**Background**

A company that runs gait therapy in its own clinics, and builds and services its own equipment, needs a stationary robotic gait trainer. The patient stands in it, supported, while it moves both feet through walking steps. Many patients can't stand up unaided after a stroke or spinal injury. Today two therapists hold the patient and move the legs by hand.

**Goals**

- Carry a patient of 135 kg, also when all the weight is on one foot or in the body support.
- Suit patients 1.45 to 1.70 m tall, with the abdomen 50 to 120 mm ahead of the hip joint. Change patients without tools.
- Move each foot through at least 350 mm of stride and 80 mm of lift, at 20 gait cycles a minute. Stride and lift are set by software, separately for each leg.
- Guide the knees, and hold them if they give way.
- Raise a patient from a seat behind the machine to standing.
- Put an emergency stop within reach of patient and therapist. Hold the patient if the mains fails, and allow lowering.

**Constraints**

- Floor space 3.2 by 1.5 m, with boarding aids fitted and the operator's screen folded in.
- Nothing higher than 1.7 m: ceilings are low, and therapists must reach the patient.
- Mass at most 400 kg, on floors that aren't quite level.
- One 230 V, 10 A socket; 2,000 W.
- IEC 60601-1 applies.
- Indoor use, six hours a day, 250 days a year, for ten years. Surfaces the patient touches are wiped with disinfectant.
- 50 machines a year. The maker is a sheet-metal and machining workshop. It has no dies for stamping or casting, and two fitters assemble each machine with hand tools.

# The design

**What a step asks of the machine**

At 20 cycles a minute a cycle lasts 3 s, of which the swing takes about 1.2 s.

- Stride: peak speed π × 350 / (2 × 1.2) = 458 mm/s, acceleration 1.2 m/s².
- Lift, up and down within the swing: peak speed π × 80 / (2 × 0.6) = 209 mm/s.
- Weight on one foot: 135 × 9.81 = 1,324 N.
- Duty: 20 × 60 × 6 × 250 = 1.8 million cycles a year, 18 million in ten years.
- Hip height, taken as 0.53 of stature plus 25 mm of shoe: 794 to 926 mm above the tread.

**Design decisions**

1. **Drive the feet, not the joints.** Motors at hip and knee would have to hold a buckling leg. With the knee bent 30° and a 417 mm thigh, that is 1,324 N × 0.108 m = 143 N m at a knee drive hung beside the leg. A crank under each foot is simpler, but its stroke can't be set by software. So each footplate gets a stride axis and a lift axis. A passive linkage beside the leg guides the knee.

2. **Lift from under the table.** A 1.70 m patient on the 224 mm treads reaches above 1.9 m, so an overhead hoist breaks the height limit. A winch under the table pulls a pelvic sling up and forward instead. The straps leave their rollers 55° from level, so 135 kg takes 1,324 / sin 55° = 1,616 N. The webbing is 2 mm thick with its wipe-clean coat, so on full drums of 36.7 mm radius that is 59 N m before the rollers' friction; the worm gear motor gives 68. The price is 927 N of forward push, which the abdomen pad and the knee pads share.

3. **Columns beside the hips.** One column ahead of the toes would stand over 400 mm from the hip line and carry about 550 N m. Two U-tubes of 45 × 3 mm stainless steel, at x = ±510, straddle that line. A 1,000 N push on the raised table, 1,012 mm above the sockets, bends four legs of 3,899 mm³ each to 65 MPa. The table travels 260 mm on two ground rods a side, which puts the hip axis 701 to 961 mm above the treads. Its two screws lift 4 kN together.

4. **A tube frame under two machined beds.** A 15 mm steel plate under the whole base would weigh about 146 kg. Two sills and six cross tubes of 60 × 40 × 3 mm weigh about 33 kg. Accuracy is bought only where the rails lie, in two 15 mm beds levelled on peel-off shims. Rail seats are milled and ground in both faces, so one bed serves either side.

5. **Stride axis.** A 400 W servo drives a 20 × 20 ball screw through a 2:1 belt: 500 mm/s, and 1.27 × 2 × 2π / 0.020 × 0.9 = 718 N. Moving about 60 kg of carriage, tower and leg at 1.2 m/s² takes 72 N; the rest works against a stiff leg. The working range of 400 mm puts the ankle 200 mm either side of the hip. The foot stands inboard of both rails, so the inner rail carries about 3.6 kN and the outer one is pulled up with 2.3 kN. Two size 20 blocks on each rail share this.

6. **Lift axis.** A 600 W servo and a 16 × 10 screw give 250 mm/s and 1.91 × 2 × 2π / 0.010 × 0.9 = 2,160 N. Patient, slide and footplate, with an allowance for friction and the linkage, need about 1,500 N, or 1,670 N while accelerating. Screw life at 1,500 N is (10.8 / 1.5)³ = 373 million turns, against 18 million × 16 = 288 million. The tower posts are steel, because the links pass 3 mm from the tower. Its lean under full load is estimated at 1.4 mm.

7. **The ankle carries an offset load.** The foot's centre lies 164.5 mm inboard of the ankle bearing, which gives 218 N m. The crossed roller bearing sees about 7.9 kN equivalent against 22.3 kN static. The hanger bends at every step: 1,324 N × 119 mm over 2,000 mm³ beside its window is 79 MPa. The window's corners and off-centre steps raise this, which would leave 6061 little margin over 18 million cycles. So it is 7075, with a milled window. The plate pitches with the shank, and two polyurethane springs centre it at about 1 N m a degree (33 N/mm × 0.73 mm × 42 mm).

8. **Leg lengths by pin.** The thigh telescopes 132 mm on three rods and the shank 180 mm on two, in steps of 12 mm. A ball lock pin carries the load; a clamp lever takes out its play. A buckling knee pushes its pad with about 2 × 1,324 × tan 15° = 710 N. With the pad slid furthest in, the knee arm then sees 710 × 100 / 768 = 92 MPa where it thins to 12 mm.

9. **Fitting the trunk.** The table top slides 100 mm, so the abdomen pad lies 42 to 142 mm ahead of the hip axis. Behind the patient, a 32 × 2 mm bar slides over the 25 mm hand rail and brings up the buttock pad. Its 28 mm bore leaves 3 mm of room, because both tubes are bent and their widths scatter.

10. **Stopping.** Two buttons on the table top open the servo drives' safe torque off and both contactors, and every brake closes by spring. They also cut the hoist directly. Safety mats on the deck and in the well keep stride and lift without torque while anyone stands there. Angle sensors stop the drives before a leg comes straight. A battery lowers the sling in a mains failure.

**Making fifty a year**

- Frame, and the posts and brackets that carry the shells: sawn or laser-cut steel, welded; the frame is drilled from one template after welding.
- Carriage and drive plates, blocks and links: aluminium, sawn or laser-cut, then milled. Most are symmetrical, so left and right share them.
- U-tubes, hand rail, back bar: mandrel-bent stainless steel.
- Hood and towers: folded, painted sheet steel.
- Side shells and column covers: vacuum-formed ABS with 3° of draft, over simple formers.
- Knee shells: printed PA12. Abdomen and buttock pads: self-skinned polyurethane foam, which wipes clean.
- Table top: plywood, sealed on every face and edge with two-part polyurethane lacquer after drilling. Sling: coated polyester, sewn.
- Bought: rails, screws, servos, bearings, load pins, safety mats, medical isolation transformer and power supply.

**Cables**

- Lift motor leads run through a cable chain of 75 mm bend radius to a junction box on the carriage.
- Column and table leads climb inside the U-tubes; the monitor's lead runs inside its pole.
- Under each rear column leg the leads pass bed and sole in a plastic liner of 32 mm bore, which leaves the table's switch leads 4.3 mm. In a bare 24 mm hole they would pass 0.3 mm from a steel edge.

**Assembly and service**

1. Weld, drill and coat the frame; fit its feet; shim the beds level; fit rails.
2. Build carriages and drives on the bench, lower them in, tighten the belts.
3. Fit column sockets with their cable liners, kerbs, electrical plate, well floor and deck.
4. Fit tower covers, side shells, columns and bellows.
5. Bolt on the table with its winch, then legs, footplates and knee pads.
6. Add column covers, the lift-out boarding plate, sling, back bar, operator's pole, hood and ramp; zero the axes and test the stops.

For service, the tower's outer side unscrews to open the lift drive, and the hood comes off while the mains panel stays in place.

**Check against the brief**

- 135 kg on one foot: met for the lift with the load over the ankle axis, 1,670 of 2,160 N; not shown for the angle between footplate and hanger, as told under ten years. Weight on the toes, 100 mm ahead, puts 132 N m into the leg linkage: to be worked out, then tested.
- 135 kg in the sling: not shown. The strap rollers turn on plain pins, and at a friction coefficient of 0.2 the 59 N m becomes about 66 of 68. Their friction must be settled, or the rollers given ball bearings. The table top's clamps must hold the forward push by friction: to be tested.
- 135 kg sitting on the back bar: missed, as worked out below.
- Stature: met, 701 to 961 mm of hip height for 794 to 926. At a 350 mm stride the hips must ride 21 to 25 mm below standing height, or the linkage would come straight.
- Abdomen 50 to 120 mm: met, 42 to 142 mm.
- Change of patient without tools: met, with pins, levers and straps.
- Stride, lift and pace: met, 400 mm and 100 mm; 458 of 500 mm/s and 209 of 250 mm/s. Each leg has its own drives.
- Knees guided: from in front only, by a pad on each shank; whether they need a strap behind, which isn't in the model, must be settled. Held if they give way: to be tested. The arm sees 92 MPa, but the pad's offset also twists the leg linkage with 710 × 0.212 = 151 N m, for which its rods and pivots must be worked out first.
- Raising from a seat: to be tested. There are 800 mm of strap, but from a seat it pulls flatter and lifts less; the pull needed there must be calculated before the test.
- Stops, holding and lowering: provided; to be tested.
- Floor space: met on the drawing, about 3.19 × 1.33 m. The length is about 1 cm inside the limit: to be measured with the mains cord plugged in. Height: met, 1,524 mm.
- Mass: about 355 kg, estimated; to be weighed. Four M16 levelling feet take up the floor.
- Supply: met for the 230 V, 10 A inlet. The four servos' ratings alone add up to 2,000 W, with the 24 V loads on top, so 2,000 W isn't shown to be enough. The draw in walking must be worked out, the drives limited if it is over, and the result tested.
- IEC 60601-1: to be tested.
- Ten years: met by calculation for the lift screw; missed so far for the 8 mm angle between footplate and hanger. Its inner corner is rounded to 8 mm, because a sharp one would be the first place to crack, but its share of the 1,324 N × 119 mm = 158 N m must be worked out. Then it is the first part to be tested, and the rest follows. The lives of the hanger at its window corners, the rails, bearings and belts are still to be calculated.
- Wiping: met for paint, ABS, stainless steel, the skinned foam pads, the lacquered table top and the coated sling and straps. Bare plywood would soak up the disinfectant, and bare fabric would need washing. The knee cushions are to be tested.
- 50 a year with no stamping or casting dies: met, by the processes listed above. Assembly by two fitters with hand tools: not shown; the weight of the table with its winch must be worked out.

Trade-offs, and what must change:

- The ramp's slope is 1,100 mm long and rises at arctan (155 / 1,100) = 8.0°. One 340 mm shorter would rise at 11.5°, steep for a wheelchair. A 135 kg patient still pushes back with 1,324 × sin 8.0° = 184 N, and the chair adds to it, so two therapists must stand behind a heavy patient. Whether the clinics can spare them has to be asked.
- The thigh levers sit on the front edges of the thigh guides. On the inner faces they would leave only 424 mm between them, tight for a heavy patient. The narrowest place is the 452 mm between the pin knobs; these have to stay, as the outer rods bar the way to the middle one. 135 kg patients have to be measured against that width.
- The back bar has 1.5 mm of play each way, and each bar is tried on its own rail. It isn't a seat: 1,000 N on it, furthest back, puts 500 × 530 / 1,206 = 220 MPa in the hand rail, about yield. Someone will sit on it, and 135 kg puts 662 × 530 / 1,206 = 291 MPa there. So the hand rail, the back bar and the table's guides must be worked out for 135 kg there, and made to carry it.

The model that follows has neither a back bar that can be sat on nor a footplate angle sized for its share of the load. Both hold up its release.

design.py (build123d, millimetres) builds the pieces and their assembly, and ends with product, the parts list, where each made piece names the folder of its shop programs. Its other words: bodies: what moves as one, the first standing still; joins: how the copies of a body hold; joints: a tree, each at 0 in the pose drawn; stops: copies that meet at the end of a range; loops: pins that close a linkage; couples: gears, screws, belts and cables; cables: drawn only; order: each copy with the way it comes from, and how far; show: about six seconds of the product at work; slings: cloth or cord fast to two bodies; bends: pressed aside as the other moves; carries: the load of its use; yearly: how many are made in a year; spec: the ratings, loads, sizes and flows of such a product; drives: what moves each axis; tools: tool points with their payload. Part 1 of 7:

FILE: design.py
"""Robotic gait trainer: two driven footplates, passive leg linkages, a standing table on two columns and a sling winch."""
import functools
import math
from collections import defaultdict
from contextlib import contextmanager

from build123d import *

# x runs across, -y toward the hood. Sizes are those of the right side; the left side mirrors it.

# ---- Frame
TUBE_W, TUBE_H, TUBE_WALL = 60, 40, 3
FRAME_TOP = 102
FRAME_Z = FRAME_TOP - TUBE_H / 2
SILL_X, SILL_Y = 465, (-955, 300)
CROSS_HALF = SILL_X - TUBE_W / 2
CROSS_Y = (270, -80, -430, -560, -870, 150)  # the last carries the rear of the well's floor
CROSS_TAP_X, KERB_TAP_X, RAMP_BOLT_X, CROSS_TAP_Y = 388, 275, 150, -10
BEARER_HALF, BEARER_W, BEARER_H, BEARER_Y = 230, 25, 50, 282
FOOT_Y, FOOT_PAD, FOOT_NUT_H, BOSS_T = (-910, 235), 85, 14.8, 16
SOCKET_D, SOCKET_WALL, SOCKET_L, SOCKET_SCREWS = 57, 5.8, 225, (110, 200)
SOCKET_TURN = (50, -50)  # the set screws face the well, past the tower
SOLE_T, LINER_D = 10, 36  # the liner leads the column's cables through bed and sole
RIVET_NUT = {5: (7, 9, 9.8, 5.5), 6: (9, 11, 11.2, 6.5)}  # hole, head, length as set, thread
CLINCH_NUT = {3: (4.2, 6.3, 1.5), 4: (5.4, 7.9, 2)}  # hole, body, height
SOLE_BOLTS = [(x, y) for x in (-18, 26) for y in (-145, 0, 145)]

# ---- Covers of the base
RIM_X, SIDE_X, NOSE_Y, TAIL_Y = 403, 572, -1002, 342
SKIRT_Z, WAIST_Z, CREASE_Z, TOP_Z, SHOULDER_Z = 60, 108, 296, 455, 479
BROW_Y, BROW_Z, HOOD_Y, SHOULDER_X, SHOULDER_Y = -912, 435, -530, 565, -158
SHELL_WALL, DRAFT, GLUE_LINE = 3.5, 3, 0.08
SHELL_SCREW_Y, SHELL_SCREW_Z, BRACKET_T = (273, -100, -473, -846), 146, 5
BAND_T, BAND_Z, BAND_BACK = 3, 410, 372
LEDGE_T, LEDGE_Y, LEDGE_H, LEDGE_PITCH, LEDGE_DROP = 5, (-885, 315), 43, 76, 4  # two steel rails under each shell's ledge; the outer lies lower by its draft
LEDGE_TOP, LEDGE_ARM = TOP_Z - SHELL_WALL - 0.5, (404, 432)
LEDGE_POST_T, LEDGE_POST_W, LEDGE_POST_X, LEDGE_POST_Y, FRONT_POST_AT = 6, 40, 525, (-390, -200, 205), (SILL_X - 10, -860)
POST_FOOT, POST_FOOT_T, POST_FOOT_BOLTS = 50, 8, [(10, y) for y in (-15, 15)]
HOOD_HALF, HOOD_T = RIM_X - 2, 2
RIB_X, RIB_BACK, RIB_H, RIB_EARTH = 130, (32, 372), 22, 120
HOOD_SLOPE = math.degrees(math.atan2(TOP_Z - BROW_Z, HOOD_Y - BROW_Y))
HOOD_TOP_SCREWS, HOOD_FRONT_SCREWS = (-382, 382), [(x, 245) for x in (-382, -229, 229, 382)]
PANEL_AT, PANEL_W, PANEL_H, PANEL_T = (300, 197), 96, 94, 2
PANEL_SCREWS = [(x, z) for x in (-42, 42) for z in (-41, 41)]
SWITCH_AT, INLET_AT, INLET_PITCH = (14, 20), (10, -18), 40
PORTS_AT, PORTS = (-26, 2), (16, 58)
PANEL_EARTH = (-8, 28)
BULKHEAD_T, BULKHEAD_BOLT_Y, HOOD_SCREW_BACK, KERB_T = 2, CROSS_Y[3] + CROSS_TAP_Y, 15, 2
WELL_X, DECK_T, DECK_END, RISER_Y, DECK_SCREW_X = 294, 5, 350, 250, (-210, -70, 70, 210)  # the deck begins under the rear end of the footplates' sweep
DECK_Z = FRAME_TOP + BEARER_H + DECK_T
WELL_HALF, WELL_Z, WELL_TUBES = 260, FRAME_TOP + DECK_T, (1, 2, 5)
SAFETY_MAT_T, DECK_MAT, WELL_MAT_X, WELL_MAT_Y = 5, (570, 84), (50, 256), (-520, 242)  # whoever stands on one stops the footplates
MAT_LEAD, DECK_LEAD, BAY_LEAD = (240, -490), (245, 280), (60, -610)
BELLOWS_LINE, PLEAT, PLEATS = [(396, 447), (365, 447), (302, 234), (302, 190)], 16, 16
CAP_Y = (318, 348)
BOARDING_W, BOARDING_Y, BOARDING_Z, BOARDING_T, BOARDING_LEG = 92, (-330, 100), 224, 3, 80
BOARDING_FEET, BOARDING_TAB = (BOARDING_Y[0] + DECK_T / 2, BOARDING_Y[1] - DECK_T / 2), 50  # at its very ends
STIRRUP_W, STIRRUP_H, STIRRUP_L, TAB_SLOT = 90, 32, 26, (BOARDING_TAB + 1, DECK_T + 2)
HANDLE_Y, HANDLE_PITCH = 78, 74

# ---- Ramp
RAMP_HALF, RAMP_T, RAMP_Z, RAMP_Y = 330, 5, 160, (DECK_END + 2, 1000, 1480, 2100)
RAMP_SLOPE = math.degrees(math.atan2(RAMP_Z - RAMP_T, RAMP_Y[3] - RAMP_Y[1]))
HOOK_LIFT = 14  # the ramp is lifted so far to unhook it
LATCH_Z = (75, 42)
LATCH_SCREWS = [(24, -14), (24, 14)]
TREAD_T, MAT, STRIP = 2, (570, 200), (620, 132)

# ---- Ball screw drives. Depths count from the screw's shoulder toward its pulley.
FLANGE_S, PLATE_S, PILOT_S, PULLEY_S, END_S = 2, 17, 30, 40, 68
PLATE_T = 12
BIG = dict(d=20, journal=15, end=12, tail=15, square=52, pilot=40, bolts=50, m=5, nut=39, flange=62, flats=46, pcd=50, angle=30)
SMALL = dict(d=16, journal=12, end=10, tail=10, square=44, pilot=36, bolts=44, m=4, nut=28, flange=48, flats=40, pcd=38, angle=45)
KEYS, KEY_L, KEY_AT = {10: (3, 1.2), 12: (4, 1.5), 14: (5, 2), 20: (6, 2.5)}, 16, 18  # DIN 6885: width and height over the shaft; the middle, from the shaft's end
BELT_PITCH, BELT_W, SERVO_C, COLUMN_C, BELT_TAKE_UP = 5, 15, 98.7, 62.5, 3
SERVO_SQUARE, SERVO_FLANGE, SERVO_PILOT, SERVO_PCD, SERVO_SHAFT = 60, 10, 50, 70, 14
SERVO_L, LIFT_SERVO_L, SERVO_S, MOTOR_PLATE_T, MOTOR_PLATE_BOLTS = 150, 175, PLATE_S + PLATE_T, 5, (40, 56)
GEARMOTOR_D, GEARMOTOR_L, GEARMOTOR_PILOT, GEARMOTOR_PCD, GEARMOTOR_BOLTS = 52, 140, 22, 45, (0, 90, 180, 270)
SWITCH_L, SWITCH_GAP, SWITCH_OUT, SWITCH_H = 45, 3, 14, 34.5  # limit switches look at the side of what passes, so nothing can strike them
SWITCH_BRACKET_T, SWITCH_BRACKET_SCREWS = 4, (15, 29)
RAIL_PITCH = 60
RAIL_20 = dict(w=20, h=17.5, hole=6, head=9.5, sink=8.5, top=30, gap=4.6, block=(77.5, 44), steel=50.5, bolts=(36, 32), m=5, deep=6)
RAIL_15 = dict(w=15, h=15, hole=4.5, head=7.5, sink=5.3, top=28, gap=4.3, block=(61.4, 34), steel=39.4, bolts=(26, 26), m=4, deep=5)

# ---- Stride
BED_X, BED_Y, BED_T, BED_TONGUE_X, BED_TONGUE_Y = (305, 550), (-460, 300), 15, (397, 495), (-570, 330)
SHIM_T, SEAT_DEPTH, COLUMN_SHIM = 3, 3, (475, 0)
BED_TOP = FRAME_TOP + SHIM_T + BED_T
SEAT_Z = BED_TOP - SEAT_DEPTH
BED_BOLTS = [(CROSS_TAP_X, y) for y in CROSS_Y[:3]] + [(482, y) for y in (-555, -370, -175, 175)]
STRIDE_WORK, OVERRUN = (-240, 160), 10  # the switches trip at the ends of the working range; the buffers stand beyond them
STRIDE_RANGE = (STRIDE_WORK[0] - OVERRUN, STRIDE_WORK[1] + OVERRUN)
STRIDE_RAIL_X, STRIDE_RAIL_L, STRIDE_RAIL_Y, STRIDE_BLOCK_Y = (335, 445), 740, -70, (-130, 80)
STRIDE_X, STRIDE_Z, STRIDE_BUFFER_Z, STRIDE_BUFFER_H = 440, 194, 157, 25
CARRIAGE_X, CARRIAGE_Y, CARRIAGE_T = (303, 473), (-195, 115), 15
STRIDE_ENDS = (CARRIAGE_Y[0] + STRIDE_RANGE[0] - STRIDE_BUFFER_H, CARRIAGE_Y[1] + STRIDE_RANGE[1] + STRIDE_BUFFER_H)
STRIDE_SWITCH_Y = (CARRIAGE_Y[0] + STRIDE_WORK[0] - 3, CARRIAGE_Y[1] + STRIDE_WORK[1] + 3)
STRIDE_SWITCH_X = CARRIAGE_X[1] + SWITCH_GAP + SWITCH_OUT
THRUST_W, THRUST_L, THRUST_H = 84, 50, 50
THRUST_Y, THRUST_BOLTS = STRIDE_ENDS[0] - THRUST_L / 2, [(x, y) for x in (-14, 14) for y in (-15, 15)]
DRIVE_PLATE_BOLTS = [(x, z) for x in (-30, 30) for z in (131, 153)]
END_PLATE_T, END_FOOT_H, END_BOLT = 20, 22, 35
STRIDE_PLATE_Y = STRIDE_ENDS[0] - THRUST_L
STRIDE_SHOULDER = STRIDE_PLATE_Y + PLATE_S
STRIDE_THREAD = STRIDE_ENDS[1] - STRIDE_SHOULDER
CARRIAGE_Z = SEAT_Z + RAIL_20["top"]
CARRIAGE_TOP = CARRIAGE_Z + CARRIAGE_T
STRIDE_NUT_Y, STRIDE_NUT_L, STRIDE_NUT_TOP = -60, 56, 28
STRIDE_NUT_BOLTS = [(x, y) for x in (-26, 26) for y in (28, 46)]
CARRIAGE_EARTH, SHELF_HALF, SHELF_T = (415, -182), 135, 3
CHAIN_W, CHAIN_H, CHAIN_WALL, CHAIN_R, CHAIN_TAB, CHAIN_SCREW = 36, 23, 3, 75, 20, 13
CHAIN_Z, CHAIN_ENDS, CHAIN_BEND_Y = STRIDE_Z + STRIDE_NUT_TOP + SHELF_T, (-110, -82), 53  # its moving and its fixed end
CABLE_POST_Z = CHAIN_Z + 2 * CHAIN_R
GUARD_R, GUARD_DEEP, GUARD_WALL, GUARD_TAB, GUARD_SCREWS = 41, 45, 2, 3, [(-9, -50), (9, -50)]

# ---- Lift tower
TOWER_X, TOWER_Z, STEP_Z, TOWER_T = (295, 393.5), (190, 668), 490, 1.5
TOWER_Y, STEP_Y = (-100, CARRIAGE_Y[1] + TOWER_T), CARRIAGE_Y[0] - TOWER_T
TOWER_TAB, TOWER_TAB_SCREWS = 60, (-20, 20)
LIFT_RANGE, LIFT_X, LIFT_Y, LIFT_SHOULDER = (-5, 105), 357, -22, 594  # from buffer to buffer; it works from 0 to 100
LIFT_THREAD = LIFT_SHOULDER - CARRIAGE_TOP
POST_X, POST_W, POST_Y = (354, 392), 30, (-66, 22)
POST_TOP = LIFT_SHOULDER + PLATE_S
POST_BOLT_X, POST_TOP_BOLTS, POST_DOWELS = (363, 382), [(378, -8), (378, 8)], [(372.5, -9), (372.5, 9)]
LIFT_RAIL_L, LIFT_RAIL_Z, LIFT_BLOCK_Z = 340, 440, (330, 465)
SLIDE_BACK = POST_X[0] - RAIL_15["top"]
SLIDE_FACE = SLIDE_BACK - PLATE_T
SLIDE_X, TOP_BUFFER_H = SLIDE_BACK - PLATE_T / 2, 15
SLIDE_Y, SLIDE_Z, SLIDE_CORNER, SLIDE_LEG = (-86, 56), (261, POST_TOP - TOP_BUFFER_H - LIFT_RANGE[1]), (44, 474), 30
LIFT_NUT_Z, LIFT_NUT_H = 305, 48
LIFT_NUT_BOLTS = [(y, z) for y in (-16, 16) for z in (12, 30)]
LIFT_SENSOR_Z, LIFT_TOP_BUFFER_Y, LIFT_TOP_SWITCH = 258, -60, (317, SLIDE_Y[1] + SWITCH_GAP + SWITCH_OUT)
LUG_T, LUG_W, LUG_HOLE = 4, 20, 10
SIDE_LUG, FRONT_LUGS = (TOWER_Y[0] + TOWER_T, 645), [(TOWER_Y[0], 520), (STEP_Y, 468)]  # no screw head passes the rim band
TOWER_OUTER_SCREWS = (500, 580)  # the inner side, which the leg's links pass, has none
BAR_Y, BAR_Z, BAR_PITCH, BAR_OUT = 0, 584, 140, 17
JUNCTION_AT, JUNCTION_PITCH, GLANDS = (385, -150), 72, [(x, y) for y in (-18, 0, 18) for x in (10, -10)]

# ---- Leg linkage
LINK_T, OUTER_X, INNER_X = 20, 282, 260  # middle planes of the two layers of links
HIP_Y, HIP_Z, KNEE_Z, ANKLE_Y, ANKLE_Z = -35, 925, 585, 5, 400
HIP_RANGE, KNEE_RANGE, ANKLE_RANGE = (-25, 55), (-3, 90), (-15, 15)  # at its longest the leg has its dead centre at -6: the knee stops short of it
KNEE_SLOT, BUTT_D, BUTT_ARM = (KNEE_RANGE[0], KNEE_RANGE[1] + 6), 16, 50  # the bent knee ends on a pin that meets the knee head's flank, before its slot ends
HEAD_R, STOP_R, STOP_D = 35, 27.5, 8
PIVOT_BORE, PIVOT_D, PIVOT_W, SPACER_D, SPACER_T, PIVOT_WASHER_T = 17, 40, 17.5, 23, 4, 4  # bearing 3203
TAPE_T, READER_R, READER_ANGLE, KNEE_READER_ANGLE, READER_SCREWS = 1.5, 42, 55, 225, (-7, 7)  # the angle sensors of hip and knee
ROD_D, ROD_L, ROD_SEAT, ROD_PIN, THIGH_RODS, ROD_TIE_T = 12, 245, 25, 12, 22, 8
SHANK_ROD_D, SHANK_ROD_L, SHANK_RODS = 14, 285, 46
PIN_D, PIN_HOLE, INDEX_PITCH, DOWEL_PRESS = 6, 6.2, 12, 0.03
PIN_GRIPS, PIN_PULL, LEG_PINS = {"Thigh pin": 25, "Shank pin": 125, "Lock pin": 35}, 10, ("Thigh pin", "Shank pin")
THIGH_END, GUIDE_Z, GUIDE_H, GUIDE_T, GUIDE_BOLTS = 655, 702, 88, 24, [(y, z) for y in (-11, 11) for z in (-22, 22)]
KNEE_HEAD_TOP = GUIDE_Z - GUIDE_H / 2
SHANK_END, ANKLE_LINK_Z, ANKLE_LINK_W, ANKLE_LINK_R, SHANK_LEVER_Z, SHANK_PIN_Z = 472, (-8, 72), 124, 36, 11, 61
THIGH_RANGE = (0, KNEE_HEAD_TOP - ROD_SEAT + ROD_L - GUIDE_Z - GUIDE_H / 2)
SHANK_RANGE = (0, ANKLE_Z + ANKLE_LINK_Z[0] - (SHANK_END + ROD_SEAT - SHANK_ROD_L))
RING_D, RING_BORE, RING_T, RING_OUTER_PCD, RING_INNER_PCD = 95, 35, 15, 83, 45  # crossed roller bearing
HUB_D, HUB_BOLT, HANGER_X = 55, 12, 261
HUB_L = SLIDE_FACE - RING_T - HANGER_X - LINK_T / 2
RING_SCREW_ANGLES, HUB_PILOT = range(0, 360, 45), 13
# The footplate pitches with the shank, so the patient's ankle stays neutral. A pin in the ankle link lies between two springs in the hanger,
# which let the ankle give at about 1 N m a degree; the ends of the pin's slot are its stops
ANKLE_PIN_D, ANKLE_PIN_L, ANKLE_PIN_R, ANKLE_SLOT_DEPTH = 12, 35, 42, 16
SPRING_D, SPRING_H, SPRING_Z, SPRING_PRELOAD, SPRING_PLUG = 8, 38, 41, 0.5, 12
HUB_SLOT = (-HUB_D / 2 - 12, LIFT_RANGE[1] + HUB_D / 2 + 8)
SHUTTER_W, SHUTTER_T, SHUTTER_OFF, SHUTTER_SCREWS = 112, 2, 12, [(y, z) for y in (-46, 46) for z in (-110, 64)]  # it runs 3.5 clear of the wall
SOLE_Z, FOOTPLATE_T, FOOTPLATE_X, FOOTPLATE_Y = 222, 15, (58, 238), (-195, 125)
HANGER_HEAD, HANGER_W, HANGER_BOLT, GUSSET, GUSSET_T, GUSSET_BOLT = 100, 58, 17, 35, 8, 23
FOOT_TREAD, FOOT_TREAD_X, FOOT_TREAD_Y = (125, 40), 142, [88 - 58 * k for k in range(5)]
FOOT_STRAP_X, FOOT_STRAP_Y, FOOT_STRAP_W = 78, (-85, -145), 38
ARM_Y, ARM_T, ARM_ROOT_T, ARM_STEP, ARM_TIP, ARM_SLOT, ARM_BOLT = -90, 12, 20, 170, 55, (70, 135), 11
PAD_X, PAD_W, PAD_H, PAD_R, PAD_CROWN, PAD_WALL, PAD_BOSS, CUSHION_T = 85, 124, 190, 78, 330, 3, 12, 8

# ---- Columns
COLUMN_X, COLUMN_Y, COLUMN_D, COLUMN_WALL, ARCH_Z = 510, 92, 45, 3, 1232
COLUMN_FOOT = BED_TOP + SOLE_T
CABLE_POST_X = COLUMN_X - SOCKET_D / 2 - BRACKET_T
COVER_X, COVER_R, COVER_Z, COVER_BEVEL, COVER_WALL = (465, 560), 155, 798, 21, 3.2
DISH_D, DISH_DEPTH, DISH_Z, BADGE, BADGE_Z = 180, 12, 1242, (106, 25), 945
COVER_SCREW_Z = (870, 1192)
HEAD_X, HEAD_T, HEAD_HALF, HEAD_Z, HEAD_SEAM_Z = 471, 8, 151.2, (812, 1210), (880, 1166)
TABLE_RANGE, TABLE_SCREW_Y, TABLE_SHOULDER, TABLE_SWITCH = (0, 260), -35, 875, (22, -30)
BRIDGE_T, BRIDGE_HALF, BRIDGE_BOLT, BRIDGE_CLAMP, BRIDGE_OUT, BRIDGE_CABLE = 20, 140, 57, 128, 33, (24, 58)
BRIDGE_Z = (TABLE_SHOULDER - PLATE_S - BRIDGE_T / 2, HEAD_Z[1] - BRIDGE_T / 2)
TABLE_THREAD = BRIDGE_Z[1] - BRIDGE_T / 2 - TABLE_SHOULDER
GUIDE_ROD_X, GUIDE_ROD_D, HOLDER_Z, HOLDER_BOLTS, HOLDER_T, STOP_RING_T = 440, 16, (827, 1183), (40, 10), 9, 2
SLIDER_X, SLIDER_LEDGE, SLIDER_HALF, SLIDER_H, SLIDER_Z = (405, 460), 425, 112, 70, 875
SLIDER_BOLT_X, SLIDER_BOLT_Y = 415, (-62, -20, 20, 62)
TONGUE_W, TONGUE_H, TONGUE_BOLT_Z, TONGUE_SINK = 20, 32, (885, 901), 8.5
COLUMN_CABLE_Z, HEAD_CABLE_Y = 1060, 136

# ---- Table
RAIL_X, RAIL_Y, RAIL_Z, RAIL_D, RAIL_WALL, RAIL_BEND = 325, (-218, 390), 900, 25, 4, 60
BACK_BAR_Y, BACK_BAR_D, BACK_BAR_WALL, BACK_BAR_BEND, LOCK_PIN_Y, LOCK_PITCH = (280, 630), 32, 2, 65, 366, 20  # the bore leaves room for the scatter in the width of both bent tubes
SEAT_PAD_Y, SEAT_PAD_Z, SEAT_PAD, SEAT_PLATE_T, SEAT_TUBE = 262, 915, (524, 170, 25), 2.5, (20, 40)
SADDLE_TOP, SADDLE_T, SADDLE_X, SADDLE_Y = RAIL_Z - RAIL_D / 2, 10, (294, 424), (-90, 100)
BACK_BAR_RANGE = (SADDLE_Y[1] - BACK_BAR_Y[0], RAIL_Y[1] + 10 - BACK_BAR_Y[0])  # from home against the saddles until it comes off
TONGUE_Z = SLIDER_Z + SLIDER_H / 2 - TONGUE_H / 2
TONGUE_SLOT_Z, SEAL_T = (TONGUE_Z + TABLE_RANGE[0] - 25, TONGUE_Z + TABLE_RANGE[1] + 25), 1
EAR_T, BRACKET_W, BRACKET_H, BRACKET_Y = 15, 60, 30, (-62, 94)
BRACKET_X, BRACKET_TOP = SADDLE_X[0] + EAR_T + BRACKET_W / 2, RAIL_Z + RAIL_D / 2 + BRACKET_H
TABLE_HALF, TABLE_Y, TABLE_TOP, TABLE_T = 398, (-442, -48), 1107, 30
BEAM, BEAM_WALL, BEAM_X, BEAM_Y = 25, 2.5, 350, (-340, 110)
BEAM_Z = TABLE_TOP - TABLE_T - BEAM / 2
STRUT_D, STRUT_Y, BRACE_Y, BRACE_ANGLE = 20, (-15, 78), -42, 40
STRUT_L = BEAM_Z - BEAM / 2 - BRACKET_TOP
TIE_Y = -280
TOP_RANGE, TOP_PEG_Y, TOP_LEVER_Y, TOP_SLOT_W, TOP_PEG_SEAT = (-100, 0), -220, -170, 8, 16  # the top slides forward, until the patient's hip lies on the hip axis
STOP_AT, STOP_BOX, STOP_SCREWS = (300, -335), 68, (-27, 27)
BELLY_HALF, BELLY_Y, BELLY_T, BELLY_BAY = 198, (-152, -32), 15, 58
TABLE_BAY = 120  # leaves 45 of foam before the plywood
WINCH_HALF, WINCH_Y, WINCH_Z, WINCH_FRONT, WINCH_FLOOR, CHEEK_T, WINCH_T = 222, -268, 992, -315, 940, 8, 1.5
WINCH_BACK, WINCH_BACK_SCREWS, WINCH_COVER_SCREWS = [(50, WINCH_FLOOR + WINCH_T - WINCH_Z), (80, -10)], (0, 20), (971, 1005)  # its back, about the shaft
WORM_X, WORM_W, WORM_CAN, WORM_BOLTS, FLANGE_BOLTS = -108, 56, (42, 38), 68, 71
CHEEK_X, MIDDLE_CHEEK_X = 188, WORM_X - (WORM_W + CHEEK_T) / 2
SHAFT_D, DRUM_X, DRUM_D, DRUM_W, DRUM_FLANGE, ANCHOR_R = 20, 208, 50, 22, 80, 19.5
WORM_KEY_L, DRUM_KEY_L, WORM_COLLAR, KEY_SLIDE = 63, 25, (30, 44), 65  # the worm wheel's key is laid in beside it and slid home
HOIST_RELAY, HOIST_RELAY_AT = (45, 30, 26), (120, -294)
DRIVER_BOX_X, DRIVER_BOX_Z, DRIVER_BOX_D, DRIVER_BOX_LIP = (-68, 147), (947, 1017), 35, 24
DRIVER_STUDS, DRIVER_STUD_PITCH = (56, 98), 40
PENDANT, PENDANT_AT = (21, 45, 100), (-275, 995)
# The straps leave their rollers 89 ahead of the hip axis and 127 above it, 55 deg from level: 135 kg then take 1620 N of pull, or 59 N m on full drums.
ROLLER_Y, ROLLER_Z, ROLLER_D, ROLLER_FLANGE, AXLE_D = -140, 1052, 30, 40, 16
EAR_Z, CHEEK_TOP, CHEEK_LUG = 36, BEAM_Z - BEAM / 2 - WINCH_Z, 20  # a cheek's ear and top, above the shaft; its lugs reach up both sides of the table's tie
STRAP_T, DEAD_TURNS, SLING_RANGE = 2, 2, (0, 800)
DRUM_EMPTY = DRUM_D / 2 + DEAD_TURNS * STRAP_T
DRUM_FULL = math.sqrt(DRUM_EMPTY ** 2 + SLING_RANGE[1] * STRAP_T / math.pi)
BUCKLE_Z, BUCKLE_FRONT, BUCKLE_BACK, BUCKLE_BAR = (955, 1005, 1028), 5, 9, 5
STRAP_Y, SLING_HALF, SLING_T = ROLLER_Y + (ROLLER_D + STRAP_T) / 2, 232, 4
SLING_Y = STRAP_Y + BUCKLE_BACK + STRAP_T

# ---- Operator station
POLE_X, POLE_Y, POLE_TOP, POLE_WALL, POLE_HOLES = 432, -935, 1135, 2.5, (739, 1047)
POLE_FOOT = FRAME_TOP + SOLE_T
MAST_D, MAST_Z, MAST_HOLE = 25, (1060, 1400), 1285
STATION_TURN = -41  # tray and monitor face the therapist, beside the right column
COLLAR_Z, COLLAR_H, COLLAR_D = 850, 42, 58
TRAY_X, TRAY_Y, TRAY_T, TRAY_ARM_T = (-254, 236), (36, 216), 2.5, 8
TRAY_Z = COLLAR_Z + COLLAR_H + TRAY_ARM_T
ARM_Z, ELBOW, WRIST = 1306, (115, 105), (-118, 118)
MONITOR, MONITOR_Y, MONITOR_Z, VESA = (460, 40, 278), 185, 1385, 75

# ---- Electrics
BAY_T, BAY_BOLTS = 4, [(x, y) for x in (-SILL_X, SILL_X) for y in (-640, -800)]
BAY_Z, UNIT_TAB = FRAME_TOP + BAY_T, 2.5
UNITS = {  # name: (size, places)
    "Servo drive": ((42, 140, 160), [(-215, -715), (-150, -715), (150, -715), (215, -715)]),
    "Power supply": ((105, 218, 63.5), [(-335, -722)]),
    "Motion controller": ((190, 56, 130), [(-140, -945)]),
    "Safety relay": ((24, 56, 100), [(25, -945)]),
    "Contactor": ((45, 56, 85), [(105, -945), (-20, -870)]),
    "Circuit breaker": ((36, 56, 75), [(-105, -870)]),
    "Fuse block": ((72, 56, 60), [(-200, -870)]),
    "Mains filter": ((50, 56, 45), [(200, -945)]),
}
EARTH_AT, BOND_AT, FRAME_EARTH = (258, -912), [(x, -818) for x in (230, 258, 286)], (46, 14)  # the cord's earth; the leads to hood, frame and mains panel; on the pole's sole
CARRIAGE_BOND = (260, -650)  # the earth lead to each carriage
VENT_X, VENT = (106, 118), (6, 150)
TRANSFORMER_AT, FAN_AT, FAN, FAN_PITCH = (0, -725), [(-320, -944), (320, -944)], 80, 71.5
BOARD, BOARD_AT, BOARD_HOLES, STANDOFF = (100, 160, 1.6), (335, -715), [(x, y) for x in (-45, 45) for y in (-75, 0, 75)], 10
BOARD_PLUGS = {"logic": (-18, 72), "power": (-2.5, 72), "bus": (-22, -73), "stop": (0, -73), "fan": (20, -73)}
SIDE_PLUGS = {"motor": (42, 48), "encoder": (43, 20), "lower limit": (43, -22), "upper limit": (43, -42)}  # on both long edges

# ---- Standard parts
PITCH = {3: 0.5, 4: 0.7, 5: 0.8, 6: 1, 8: 1.25, 10: 1.5, 12: 1.75, 16: 2}
CLEAR = {3: 3.4, 4: 4.5, 5: 5.5, 6: 6.6, 8: 9, 10: 11}
CAP_HEAD = {3: (5.5, 2.5), 4: (7, 3), 5: (8.5, 4), 6: (10, 5), 8: (13, 6), 10: (16, 8), 12: (18, 10)}
BUTTON_HEAD = {3: (5.7, 1.65, 2), 4: (7.6, 2.2, 2.5), 5: (9.5, 2.75, 3), 6: (10.5, 3.3, 4), 8: (14, 4.4, 5)}
X, Y, Z = Vector(1, 0, 0), Vector(0, 1, 0), Vector(0, 0, 1)
ALU, SHEET_ALU, STEEL, SHEET, INOX = "aluminium 6061-T6", "aluminium 5052-H32", "mild steel S235", "steel DC01", "stainless steel 304"
BLUE, WHITE, BLACK, GREY, BROWN = "#55aacd paint", "#f1f1f1 plastic", "#1b1b1b paint", "#c4c4c4 paint", "#8f3d22 plastic"


# ======================================================================== Features that the pieces share
PIECES, MAKERS, FLIP, WORK = {}, {}, {}, []


def piece(name, flip="x", **entry):
    """Enters a piece in the parts list. flip: its own plane of symmetry, by which the left side shares it.
    The piece keeps its blank and its machined features (part.work), from which its programs are written."""
    def enter(make):
        @functools.cache
        @functools.wraps(make)
        def build():
            WORK.append({"blank": None, "holes": [], "pockets": [], "threads": []})
            part = make()
            part.work = WORK.pop()
            return part
        PIECES[name], MAKERS[name], FLIP[name] = entry if "bought" in entry else {"folder": make.__name__[5:], **entry}, build, flip
        return build
    return enter


def made(name, material, finish, flip="x", **more):
    return piece(name, flip, material=material, finish=finish, **more)


def bought(name, sold_as, material, finish, grams, flip="x", **more):
    return piece(name, flip, bought=sold_as, material=material, finish=finish, grams=grams, **more)


def outline(*corners):
    """A face through corners (u, v), or (u, v, radius) where they are rounded."""
    points, turns = [Vector(*c[:2]) for c in corners], []
    for k, (p, c) in enumerate(zip(points, corners)):
        a, b = (points[k - 1] - p).normalized(), (points[(k + 1) % len(points)] - p).normalized()
        r, half = c[2] if len(c) > 2 else 0, math.acos(max(-1, min(1, a.dot(b)))) / 2
        turns.append((p + a * r / math.tan(half), p + (a + b).normalized() * r * (1 / math.sin(half) - 1), p + b * r / math.tan(half)) if r else (p, None, p))
    edges = []
    for (start, middle, end), following in zip(turns, turns[1:] + turns[:1]):
        edges += [Edge.make_three_point_arc(start, middle, end)] if middle is not None else []
        edges += [Edge.make_line(end, following[0])] if (following[0] - end).length > 1e-5 else []
    face = Face(Wire(edges))
    return face if face.normal_at().Z > 0 else -face


def oblong(u, v, r=0):
    return outline((u[0], v[0], r), (u[1], v[0], r), (u[1], v[1], r), (u[0], v[1], r))


def beside(line, gap):
    """The line moved to its left by gap."""
    points = [Vector(*p) for p in line]
    normals = [Z.cross((b - a).normalized()) for a, b in zip(points, points[1:])]
    return [tuple(p + (m + n) * gap / (1 + m.dot(n)))[:2] for p, m, n in zip(points, normals[:1] + normals, normals + normals[-1:])]


def folded(line, t, r):
    """The section of a bent sheet: line is one face, the metal lies to its left, r is the inner radius."""
    p = [Vector(*q) for q in line]
    left = [None, *((b - a).cross(c - b).Z > 0 for a, b, c in zip(p, p[1:], p[2:])), None]
    one = [(*q, 0 if turn is None else r + t * turn) for q, turn in zip(line, left)]
    other = [(*q, 0 if turn is None else r + t * (not turn)) for q, turn in zip(beside(line, t), left)]
    return outline(*one, *other[::-1])


def arc_slot(radius, width, middle, sweep):
    """The slot in which a pin at that radius swings through sweep degrees."""
    a, b, c = (Vector(*polar(radius, middle + k * sweep / 2)) for k in (-1, 0, 1))
    return Face(Wire([Edge.make_three_point_arc(a, b, c)]).offset_2d(width / 2))


def polar(r, angle):
    return r * math.cos(math.radians(angle)), r * math.sin(math.radians(angle))


def circle_of(pcd, angles=(45, 135, 225, 315)):
    return [polar(pcd / 2, a) for a in angles]


def grid(du, dv):
    return [(u * du / 2, v * dv / 2) for u in (-1, 1) for v in (-1, 1)]


def along(length):
    """A rail's screw holes, from its middle."""
    count = int((length - 12) // RAIL_PITCH) + 1
    return [(k - (count - 1) / 2) * RAIL_PITCH for k in range(count)]


def span(size, middle=0):
    return middle - size / 2, middle + size / 2


def block(x, y, z, mode=Mode.ADD):
    add(Solid.make_box(x[1] - x[0], y[1] - y[0], z[1] - z[0], Plane((x[0], y[0], z[0]))), mode=mode)


def rod(d, start, end, mode=Mode.ADD):
    way = Vector(end) - Vector(start)
    add(Solid.make_cylinder(d / 2, way.length, Plane(start, z_dir=way)), mode=mode)


def round_body(profile):
    """A body of revolution about z, from its half section (radius, z)."""
    return Solid.revolve(Plane.XZ * outline(*profile), 360, Axis.Z)


def ring(bore, d, z, lead=0.0):
    """A sleeve with lead-in chamfers."""
    a, b = bore / 2, d / 2
    if not lead:
        return round_body([(a, z[0]), (b, z[0]), (b, z[1]), (a, z[1])])
    inner = [(a + lead, z[1]), (a, z[1] - lead), (a, z[0] + lead), (a + lead, z[0])] if bore else [(0, z[1]), (0, z[0])]
    return round_body([(b - lead, z[0]), (b, z[0] + lead), (b, z[1] - lead), (b - lead, z[1]), *inner])


def machine(part, kind, feature, tools):
    work = WORK[-1]
    work["blank"] = work["blank"] or part.part
    work[kind] += feature
    add(tools, mode=Mode.SUBTRACT)


def sink(part, points, way, section, **feature):
    tool = round_body([(0, 0), *section])
    machine(part, "holes", [dict(at=tuple(Vector(p)), way=tuple(way), **feature) for p in points], [tool.moved(Location(Plane(p, z_dir=way))) for p in points])


def drill(part, points, way, d, depth, blind=False, ream=False, counterbore=None, countersink=0):
    """Drilled holes; a reamed one has a lead-in, a blind one ends in the drill's point."""
    countersink = countersink or (d + 1) * ream
    mouth = [(counterbore[0] / 2, 0), (counterbore[0] / 2, counterbore[1]), (d / 2, counterbore[1])] if counterbore else [(countersink / 2, 0), (d / 2, (countersink - d) / 2)] if countersink else [(d / 2, 0)]
    core = round(d - 0.2, 1) if ream else d
    foot = [(core / 2, depth), (core / 2, depth + 0.55), (0, depth + 0.55 + 0.3 * core)] if blind and ream else [(0, depth + 0.3 * d * blind)]
    sink(part, points, way, [*mouth, (d / 2, depth), *foot], d=d, core=core, depth=depth, blind=blind, ream=ream, counterbore=counterbore, countersink=countersink)


def tap(part, points, way, m, depth, blind=False, fine=None):
    """Tapped holes; a blind one is drilled three pitches deeper."""
    pitch = fine or PITCH[m]
    core = round(m - pitch + 0.01, 1)
    deep = depth + 3 * pitch
    foot = [(core / 2, depth), (core / 2, deep), (0, deep + 0.3 * core)] if blind else [(0, depth)]
    sink(part, points, way, [(m / 2, 0), (m / 2, depth), *foot], d=m, core=core, depth=depth, blind=blind, tap=pitch, fine=fine)
    for p in points:
        thread(False, m, pitch, p, Vector(p) + way * depth)


def rivet_holes(part, points, way, m, wall):
    """Holes in a tube's wall for countersunk rivet nuts."""
    drill(part, points, way, RIVET_NUT[m][0], wall, countersink=RIVET_NUT[m][1])


def seat(part, points, way, d, depth, through=False):
    """A bored seat with a lead-in."""
    sink(part, points, way, [(d / 2 + 0.5, 0), (d / 2, 0.5), (d / 2, depth), (0, depth)], d=d, depth=depth, blind=not through, bore=True)


def pocket(part, plane, faces, depth, cutter):
    """Milled pockets under the plane."""
    faces = [plane * f for f in faces]
    machine(part, "pockets", [dict(face=f, way=tuple(-plane.z_dir), depth=depth, cutter=cutter) for f in faces], [Solid.extrude(f, -plane.z_dir * depth) for f in faces])


def thread(male, d, pitch, start, end):
    WORK[-1]["threads"].append({"male": male, "d": d, "pitch": pitch, "from": list(Vector(start)), "to": list(Vector(end))})


def threaded(points, way, m, depth):
    """The tapped holes of a bought part."""
    for p in points:
        rod(m, p, Vector(p) + way * depth, Mode.SUBTRACT)
        thread(False, m, PITCH[m], p, Vector(p) + way * depth)


def holes(points, d):
    """Round holes in the sketch."""
    with Locations(*points):
        Circle(d / 2, mode=Mode.SUBTRACT)


# ======================================================================== Frame
# Its tubes are welded first, and then drilled together from one template.
def box_tube(plane, w, h, wall, length):
    with BuildSketch(plane) as section:
        RectangleRounded(w, h, 1.6 * wall)
        RectangleRounded(w - 2 * wall, h - 2 * wall, 0.6 * wall, mode=Mode.SUBTRACT)
    extrude(section.sketch, amount=length)


def foot_bolts(x, y):
    """Where the foot of a ledge post is screwed down."""
    return [(x + u, y + v) for u, v in POST_FOOT_BOLTS]


@made("Sill", STEEL, BLACK)
def make_sill():
    top = TUBE_H / 2
    with BuildPart() as part:
        box_tube(Plane.XZ.offset(-SILL_Y[1]), TUBE_W, TUBE_H, TUBE_WALL, SILL_Y[1] - SILL_Y[0])
        rivet_holes(part, [(s * (x - SILL_X), y, top) for x, y in BED_BOLTS[3:] for s in (-1, 1)] + [(0, y, top) for x, y in BAY_BOLTS[2:] + foot_bolts(*FRONT_POST_AT)], -Z, 6, TUBE_WALL)
        drill(part, [(0, y, -top) for y in FOOT_Y], Z, 18, TUBE_WALL)
    return part.part


@made("Cross tube", STEEL, BLACK)
def make_cross_tube():
    with BuildPart() as part:
        box_tube(Plane.YZ.offset(-CROSS_HALF), TUBE_W, TUBE_H, TUBE_WALL, 2 * CROSS_HALF)
        rivet_holes(part, [(s * x, 0, TUBE_H / 2) for x in (CROSS_TAP_X, KERB_TAP_X) for s in (-1, 1)] + [(s * RAMP_BOLT_X, CROSS_TAP_Y, TUBE_H / 2) for s in (-1, 1)], -Z, 6, TUBE_WALL)
        rivet_holes(part, [(s * RAMP_BOLT_X, TUBE_W / 2, 0) for s in (-1, 1)], -Y, 6, TUBE_WALL)
    return part.part


@made("Deck bearer", STEEL, BLACK)
def make_deck_bearer():
    with BuildPart() as part:
        box_tube(Plane.YZ.offset(-BEARER_HALF), BEARER_W, BEARER_H, BEAM_WALL, 2 * BEARER_HALF)
        rivet_holes(part, [(x, 0, BEARER_H / 2) for x in DECK_SCREW_X], -Z, 5, BEAM_WALL)
    return part.part


@made("Foot boss", STEEL, BLACK)
def make_foot_boss():
    with BuildPart() as part:
        with BuildSketch():
            RectangleRounded(48, 70, 5)
        extrude(amount=-BOSS_T)
        tap(part, [(0, 0, 0)], -Z, 16, BOSS_T)
    return part.part


@made("Shell bracket", STEEL, BLACK, flip="y")
def make_shell_bracket():
    t, face = BRACKET_T, SIDE_X - SHELL_WALL - SILL_X - TUBE_W / 2
    with BuildPart() as part:
        with BuildSketch(Plane.XZ):
            add(folded([(0, -56), (face - 19, -56), (face, -28), (face, 14)], t, t))
        extrude(amount=20, both=True)
        tap(part, [(face, 0, 0)], -X, 5, t)
    return part.part


@made("Socket", STEEL, BLACK, flip="y")
def make_socket():  # bored, with a lead-in at each end; each pair is welded to its sole on a two-pin mandrel
    a, b = SOCKET_D / 2 - SOCKET_WALL, SOCKET_D / 2
    with BuildPart() as part:
        add(round_body([(a + 2, 0), (b, 0), (b, SOCKET_L), (a + 2, SOCKET_L), (a, SOCKET_L - 2), (a, 2)]))
        tap(part, [(-SOCKET_D / 2, 0, z) for z in SOCKET_SCREWS], X, 6, SOCKET_WALL + 2)
    return part.part


@made("Cable post", STEEL, BLACK, flip="y")
def make_cable_post():  # holds the fixed end of the carriage's cable chain
    middle = STRIDE_X - CABLE_POST_X
    with BuildPart() as part:
        with BuildSketch(Plane.XZ):
            add(folded([(BRACKET_T, -75), (BRACKET_T, 0), (middle - 20, 0)], BRACKET_T, BRACKET_T))
        extrude(amount=CHAIN_TAB / 2, both=True)
        tap(part, [(x, 0, 0) for x in span(2 * CHAIN_SCREW, middle)], -Z, 4, BRACKET_T)
    return part.part


@made("Column sole", STEEL, BLACK, flip="z")
def make_column_sole():
    with BuildPart() as part:
        with BuildSketch():
            add(oblong((-33, 40), span(320), 8))
            holes([(0, -COLUMN_Y), (0, COLUMN_Y)], LINER_D)
            holes(SOLE_BOLTS, 10)
        extrude(amount=SOLE_T / 2, both=True)
    return part.part


@made("Pole sole", STEEL, BLACK)
def make_pole_sole():
    with BuildPart() as part:
        with BuildSketch():
            add(oblong((-31, 60), span(68), 8))
            holes([(-8, 0)], 20)
        extrude(amount=SOLE_T)
        tap(part, [(*FRAME_EARTH, SOLE_T)], -Z, 4, SOLE_T)
    return part.part


# ======================================================================== Stride
def drive_seats(part, face, size):
    """In a drive plate: the fixed bearing's seat, and the screws of the motor plate. face: the side that the bearing stands on, x toward the motor."""
    seat(part, [face.origin], -face.z_dir, size["pilot"], PLATE_T, through=True)
    tap(part, [face.from_local_coords(p) for p in circle_of(size["bolts"])], -face.z_dir, size["m"], PLATE_T)
    tap(part, [face.from_local_coords((u, 0)) for u in MOTOR_PLATE_BOLTS], -face.z_dir, 6, PLATE_T)


SERVO_WINDOW = span(SERVO_SQUARE + 2), span(SERVO_SQUARE + 2 * BELT_TAKE_UP, SERVO_C)  # across and along the belt


@made("Motor plate", STEEL, "zinc steel", flip="y")
def make_motor_plate():  # tapped for the four plain holes of a 60 mm servo flange; it slides on its slots to tighten the belt
    half = [(SERVO_C + 30, 34, 5), (SERVO_C - 36, 34, 4), (SERVO_C - 36, 14, 3), (MOTOR_PLATE_BOLTS[0] - 12, 14, 6)]
    with BuildPart() as part:
        with BuildSketch():
            add(outline(*half, *[(u, -v, r) for u, v, r in half[::-1]]))
            holes([(SERVO_C, 0)], SERVO_PILOT + 0.3)
            with Locations([(u, 0) for u in MOTOR_PLATE_BOLTS]):
                SlotCenterToCenter(2 * BELT_TAKE_UP - 1, CLEAR[6], mode=Mode.SUBTRACT)
        extrude(amount=-MOTOR_PLATE_T)
        tap(part, [(SERVO_C + u, v, 0) for u, v in circle_of(SERVO_PCD)], -Z, 5, MOTOR_PLATE_T)
    return part.part


@made("Switch bracket", STEEL, "zinc steel", flip="y")
def make_switch_bracket():
    t = SWITCH_BRACKET_T
    with BuildPart() as part:
        with BuildSketch(Plane.XZ):
            add(folded([(0, SWITCH_H + 9.5), (0, 0), (SWITCH_BRACKET_SCREWS[1] + 7, 0)], t, t))
        extrude(amount=9, both=True)
        drill(part, [(x, 0, t) for x in SWITCH_BRACKET_SCREWS], -Z, CLEAR[5], t)
        tap(part, [(0, 0, SWITCH_H)], X, 8, t, fine=1)
    return part.part


def block_bolts(rail, lines, stations):
    """Where the screws of four guide blocks lie: (across, along)."""
    return [(u + b, v + a) for u in lines for v in stations for a, b in grid(*rail["bolts"])]


@made("Rail bed", STEEL, "zinc steel", flip="z")
def make_rail_bed():  # levelled on a peeled shim at each screw; its seats are milled and ground alike in both faces, so it stays flat and serves either side
    top, floor, w = BED_T / 2, BED_T / 2 - SEAT_DEPTH, RAIL_20["w"] / 2
    (x0, x1), (y0, y1), (u0, u1), (v0, v1) = BED_X, BED_Y, BED_TONGUE_X, BED_TONGUE_Y
    rails = [oblong((x - w - play, x + w + 2), span(STRIDE_RAIL_L + 80, STRIDE_RAIL_Y), 8.5) for x, play in zip(STRIDE_RAIL_X, (0, 2))]  # the inner rail lies against its shoulder; the seats run out for the wheel
    grooves = [oblong((u0 - 12, u1 + 12), ends, 8.5) for ends in (span(THRUST_L + 0.1, THRUST_Y), (STRIDE_ENDS[1], v1 + 12))]
    with BuildPart() as part:
        with BuildSketch():
            add(outline(*[(*p, 4) for p in ((x0, y0), (u0, y0), (u0, v0), (u1, v0), (u1, y0), (x1, y0), (x1, y1), (u1, y1), (u1, v1), (u0, v1), (u0, y1), (x0, y1))]))
            holes([(COLUMN_X, COLUMN_Y)], LINER_D + 1)
        extrude(amount=top, both=True)
        pocket(part, Plane.XY.offset(top), rails + grooves, SEAT_DEPTH, 16)
        pocket(part, Plane((0, 0, -top), x_dir=X, z_dir=-Z), [face.mirror(Plane.XZ) for face in rails + grooves], SEAT_DEPTH, 16)
        drill(part, [(x, y, top) for x, y in BED_BOLTS], -Z, CLEAR[6], BED_T)
        tap(part, [(COLUMN_X + x, y, top) for x, y in SOLE_BOLTS], -Z, 8, BED_T)
        tap(part, [(*p, top) for y in LEDGE_POST_Y for p in foot_bolts(LEDGE_POST_X, y)], -Z, 6, BED_T)
        tap(part, [(STRIDE_SWITCH_X + x, y, top) for x in SWITCH_BRACKET_SCREWS for y in STRIDE_SWITCH_Y], -Z, 5, BED_T)
        tap(part, [(x, STRIDE_RAIL_Y + y, floor) for x in STRIDE_RAIL_X for y in along(STRIDE_RAIL_L)], -Z, 5, 2 * floor)
        tap(part, [(STRIDE_X + x, THRUST_Y + y, floor) for x, y in THRUST_BOLTS] + [(x, STRIDE_ENDS[1] + END_PLATE_T / 2, floor) for x in span(2 * END_BOLT, STRIDE_X)], -Z, 8, 2 * floor)
    return part.part


@made("Thrust block", ALU, "aluminium")
def make_thrust_block():  # stands in a groove of the bed, and leads the stride's thrust into it
    with BuildPart() as part:
        with BuildSketch():
            RectangleRounded(THRUST_W, THRUST_L, 2)
        extrude(amount=THRUST_H)
        drill(part, [(x, y, THRUST_H) for x, y in THRUST_BOLTS], -Z, CLEAR[8], THRUST_H, counterbore=(14, 8.5))
        tap(part, [(x, -THRUST_L / 2, z - SEAT_Z) for x, z in DRIVE_PLATE_BOLTS], Y, 8, 21, blind=True)
        tap(part, [(0, THRUST_L / 2, STRIDE_BUFFER_Z - SEAT_Z)], -Y, 8, 13, blind=True)
    return part.part

@made("Stride drive plate", ALU, "aluminium", flip="y")
def make_stride_drive_plate():
    face = -PLATE_T / 2
    with BuildPart() as part:
        with BuildSketch(Plane.XZ):
            add(oblong(span(THRUST_W), (BED_TOP + 1 - STRIDE_Z, SERVO_C + 42), 5))
            add(oblong(*SERVO_WINDOW, 3), mode=Mode.SUBTRACT)
        extrude(amount=PLATE_T / 2, both=True)
        drive_seats(part, Plane((0, face, 0), x_dir=Z, z_dir=-Y), BIG)
        drill(part, [(x, face, z - STRIDE_Z) for x, z in DRIVE_PLATE_BOLTS], Y, CLEAR[8], PLATE_T)
        tap(part, [(x, face, z) for x, z in GUARD_SCREWS], Y, 4, PLATE_T)
    return part.part


@made("Belt guard", "PA12", "#1c1c1c plastic")
def make_belt_guard():
    def section(r):
        top = SERVO_C + r - 4
        return Plane.XZ * outline((-r, -r, r), (r, -r, r), (r, top, r - 32), (-r, top, r - 32))
    with BuildPart() as part:
        with BuildSketch(Plane.XZ):
            add(oblong(span(32), (-57, -30), 5))
            holes(GUARD_SCREWS, CLEAR[4])
        extrude(amount=GUARD_TAB)
        extrude(section(GUARD_R), amount=GUARD_DEEP, dir=-Y)
        extrude(section(GUARD_R - GUARD_WALL), amount=GUARD_DEEP - GUARD_WALL, dir=-Y, mode=Mode.SUBTRACT)
    return part.part


@made("Stride end plate", ALU, "aluminium", flip="y")
def make_stride_end_plate():
    face, low = -END_PLATE_T / 2, SEAT_Z - STRIDE_Z
    half = [(END_BOLT + 8, low, 1), (END_BOLT + 8, low + END_FOOT_H, 1), (22, low + END_FOOT_H, 5.5), (22, 24, 16)]
    with BuildPart() as part:
        with BuildSketch(Plane.XZ):
            add(outline(*half, *[(-x, z, r) for x, z, r in half[::-1]]))
        extrude(amount=END_PLATE_T / 2, both=True)
        seat(part, [(0, face, 0)], Y, 32, END_PLATE_T, through=True)
        tap(part, [(0, face, STRIDE_BUFFER_Z - STRIDE_Z)], Y, 8, END_PLATE_T)
        drill(part, [(x, 0, low + END_FOOT_H) for x in span(2 * END_BOLT)], -Z, CLEAR[8], END_FOOT_H)
    return part.part


@made("Carriage plate", ALU, "aluminium", flip="z")
def make_carriage_plate():
    top = CARRIAGE_T / 2
    with BuildPart() as part:
        with BuildSketch():
            add(oblong(CARRIAGE_X, CARRIAGE_Y, 6))
        extrude(amount=top, both=True)
        seat(part, [(LIFT_X, LIFT_Y, top)], -Z, 26, CARRIAGE_T, through=True)
        drill(part, [(x, y, top) for x, y in block_bolts(RAIL_20, STRIDE_RAIL_X, STRIDE_BLOCK_Y)], -Z, CLEAR[5], CARRIAGE_T)
        drill(part, [(x, y, top) for x in POST_BOLT_X for y in POST_Y], -Z, CLEAR[8], CARRIAGE_T)
        drill(part, [(x, post + y, top) for x, y in POST_DOWELS for post in POST_Y], -Z, PIN_D - DOWEL_PRESS, CARRIAGE_T, ream=True)
        tap(part, [(STRIDE_X + x, STRIDE_NUT_Y + y, top) for x, y in STRIDE_NUT_BOLTS], -Z, 6, CARRIAGE_T)
        tap(part, [(SLIDE_X, LIFT_Y, top)], -Z, 8, CARRIAGE_T)
        tap(part, [(JUNCTION_AT[0], y, top) for y in span(JUNCTION_PITCH, JUNCTION_AT[1])] + [(*CARRIAGE_EARTH, top)], -Z, 4, CARRIAGE_T)
        for y, way in zip(CARRIAGE_Y, (Y, -Y)):
            tap(part, [(sum(TOWER_X) / 2 + x, y, 0) for x in TOWER_TAB_SCREWS], way, 4, 9, blind=True)
    return part.part


def nut_bolts(size):
    return circle_of(size["pcd"], (size["angle"], 180 - size["angle"], 180 + size["angle"], -size["angle"]))


@made("Stride nut block", ALU, "aluminium")
def make_stride_nut_block():
    low, top = CARRIAGE_TOP - STRIDE_Z, STRIDE_NUT_TOP
    with BuildPart() as part:
        with BuildSketch(Plane.XZ):
            add(oblong(span(66), (low, top), 2))
        extrude(amount=-STRIDE_NUT_L)
        seat(part, [(0, 0, 0)], Y, BIG["nut"], STRIDE_NUT_L, through=True)
        tap(part, [(x, 0, z) for x, z in nut_bolts(BIG)], Y, 5, 13, blind=True)
        drill(part, [(x, y, top) for x, y in STRIDE_NUT_BOLTS], -Z, CLEAR[6], top - low)
    return part.part


@made("Chain shelf", SHEET, "zinc steel")
def make_chain_shelf():  # carries the cable chain's lower run, over the ball screw
    front, rear = STRIDE_NUT_Y + 18, STRIDE_NUT_Y + STRIDE_NUT_L
    half = [(20, -SHELF_HALF, 4), (20, front - 13, 5), (33, front, 5), (33, rear, 5), (20, rear + 13, 5), (20, SHELF_HALF, 4)]
    with BuildPart() as part:
        with BuildSketch():
            add(outline(*half, *[(-x, y, r) for x, y, r in half[::-1]]))
            holes([(x, STRIDE_NUT_Y + y) for x, y in STRIDE_NUT_BOLTS], CLEAR[6])
        extrude(amount=-SHELF_T)
        tap(part, [(x, CHAIN_ENDS[0] - CHAIN_TAB / 2, 0) for x in span(2 * CHAIN_SCREW)], -Z, 4, SHELF_T)
    return part.part


# ======================================================================== Lift
@made("Tower post", STEEL, "zinc steel", flip="y")
def make_tower_post():  # of steel, so that the loaded tower stays clear of the links; the rail's face and both ends are milled in one set-up
    high, deep = POST_TOP - CARRIAGE_TOP, POST_X[1] - POST_X[0]
    with BuildPart() as part:
        with BuildSketch():
            add(oblong((0, deep), span(POST_W)))
        extrude(amount=high)
        tap(part, [(0, 0, LIFT_RAIL_Z + z - CARRIAGE_TOP) for z in along(LIFT_RAIL_L)], X, 4, 12, blind=True)
        tap(part, [(0, 0, LIFT_SENSOR_Z - CARRIAGE_TOP)], X, 8, deep, fine=1)
        tap(part, [(deep, 0, z - CARRIAGE_TOP) for z in TOWER_OUTER_SCREWS], -X, 4, 10, blind=True)
        tap(part, [(x - POST_X[0], 0, 0) for x in POST_BOLT_X], Z, 8, 18, blind=True)
        drill(part, [(x - POST_X[0], y, 0) for x, y in POST_DOWELS], Z, PIN_D + 0.05, 14, blind=True, ream=True)
        tap(part, [(x - POST_X[0], y, high) for x, y in POST_TOP_BOLTS], -Z, 6, 15, blind=True)
    return part.part


@made("Lift drive plate", ALU, "aluminium", flip="z")
def make_lift_drive_plate():
    top, inner, outer = PLATE_T / 2, TOWER_X[0] + TOWER_T - LIFT_X, 32.5
    front, rear, (beside_servo, _), (before_servo, _) = TOWER_Y[0] + 5 - LIFT_Y, TOWER_Y[1] - 2.5 - LIFT_Y, *SERVO_WINDOW
    with BuildPart() as part:
        with BuildSketch():
            add(outline(*[(*p, 3) for p in ((inner, front), (outer, front), (outer, before_servo), (beside_servo, before_servo), (beside_servo, rear), (inner, rear))]))
            add(oblong(span(17, inner), span(SHUTTER_W + 6, ANKLE_Y - LIFT_Y), 2), mode=Mode.SUBTRACT)  # the shutter passes here
        extrude(amount=top, both=True)
        drive_seats(part, Plane((0, 0, top), x_dir=Y, z_dir=Z), SMALL)
        drill(part, [(x - LIFT_X, post + y - LIFT_Y, top) for x, y in POST_TOP_BOLTS for post in POST_Y], -Z, CLEAR[6], PLATE_T)
        tap(part, [(SLIDE_X - LIFT_X, LIFT_TOP_BUFFER_Y - LIFT_Y, top)], -Z, 4, PLATE_T)
        tap(part, [(LIFT_TOP_SWITCH[0] - LIFT_X, LIFT_TOP_SWITCH[1] + y - LIFT_Y, top) for y in SWITCH_BRACKET_SCREWS], -Z, 5, PLATE_T)
    return part.part


@made("Lift slide", ALU, "aluminium")
def make_lift_slide():
    face = -PLATE_T / 2
    (front, rear), (low, high), leg, sole = SLIDE_Y, SLIDE_Z, span(SLIDE_LEG, LIFT_Y), CARRIAGE_TOP + STRIDE_BUFFER_H - LIFT_RANGE[0]
    corners = [(front, low), (leg[0], low), (leg[0], sole), (leg[1], sole), (leg[1], low), (rear, low),  # its leg lands on the lower buffer
               (rear, SLIDE_CORNER[1]), SLIDE_CORNER, (SLIDE_CORNER[0], high), (front, high)]  # its rear corner trips the upper switch
    with BuildPart() as part:
        with BuildSketch(Plane.YZ):
            add(outline(*[(y - ANKLE_Y, z - ANKLE_Z, 3) for y, z in corners]))
        extrude(amount=PLATE_T / 2, both=True)
        drill(part, [(face, y - ANKLE_Y, z - ANKLE_Z) for y, z in block_bolts(RAIL_15, POST_Y, LIFT_BLOCK_Z)], X, CLEAR[4], PLATE_T)
        drill(part, [(face, LIFT_Y + y - ANKLE_Y, LIFT_NUT_Z + z - ANKLE_Z) for y, z in LIFT_NUT_BOLTS], X, CLEAR[5], PLATE_T)
        tap(part, [(face, y, z) for y, z in circle_of(RING_OUTER_PCD, RING_SCREW_ANGLES)], X, 4, PLATE_T)
        tap(part, [(face, y, z) for y, z in SHUTTER_SCREWS], X, 3, PLATE_T)
    return part.part


@made("Lift nut block", ALU, "aluminium", flip="y")
def make_lift_nut_block():
    face = SLIDE_BACK - LIFT_X
    with BuildPart() as part:
        with BuildSketch():
            add(outline((face, -23, 2), (24, -23, 8), (24, 23, 8), (face, 23, 2)))
        extrude(amount=LIFT_NUT_H)
        seat(part, [(0, 0, 0)], Z, SMALL["nut"], LIFT_NUT_H, through=True)
        tap(part, [(x, y, 0) for x, y in nut_bolts(SMALL)], Z, 5, 12, blind=True)
        tap(part, [(face, y, z) for y, z in LIFT_NUT_BOLTS], X, 5, 9.5, blind=True)
    return part.part


def tower_line(low=TOWER_Z[0]):
    return [(TOWER_Y[1], low), (TOWER_Y[1], TOWER_Z[1]), (TOWER_Y[0], TOWER_Z[1]), (TOWER_Y[0], STEP_Z), (STEP_Y, STEP_Z), (STEP_Y, low)]


def tower_side():
    return outline(*[(*p, r) for p, r in zip(tower_line(), (0, 3 + TOWER_T, 3 + TOWER_T, 3, 3 + TOWER_T, 0))])


TOWER_SEAM = (TOWER_Y[1] - 20, TOWER_Z[1])  # welded and ground flush
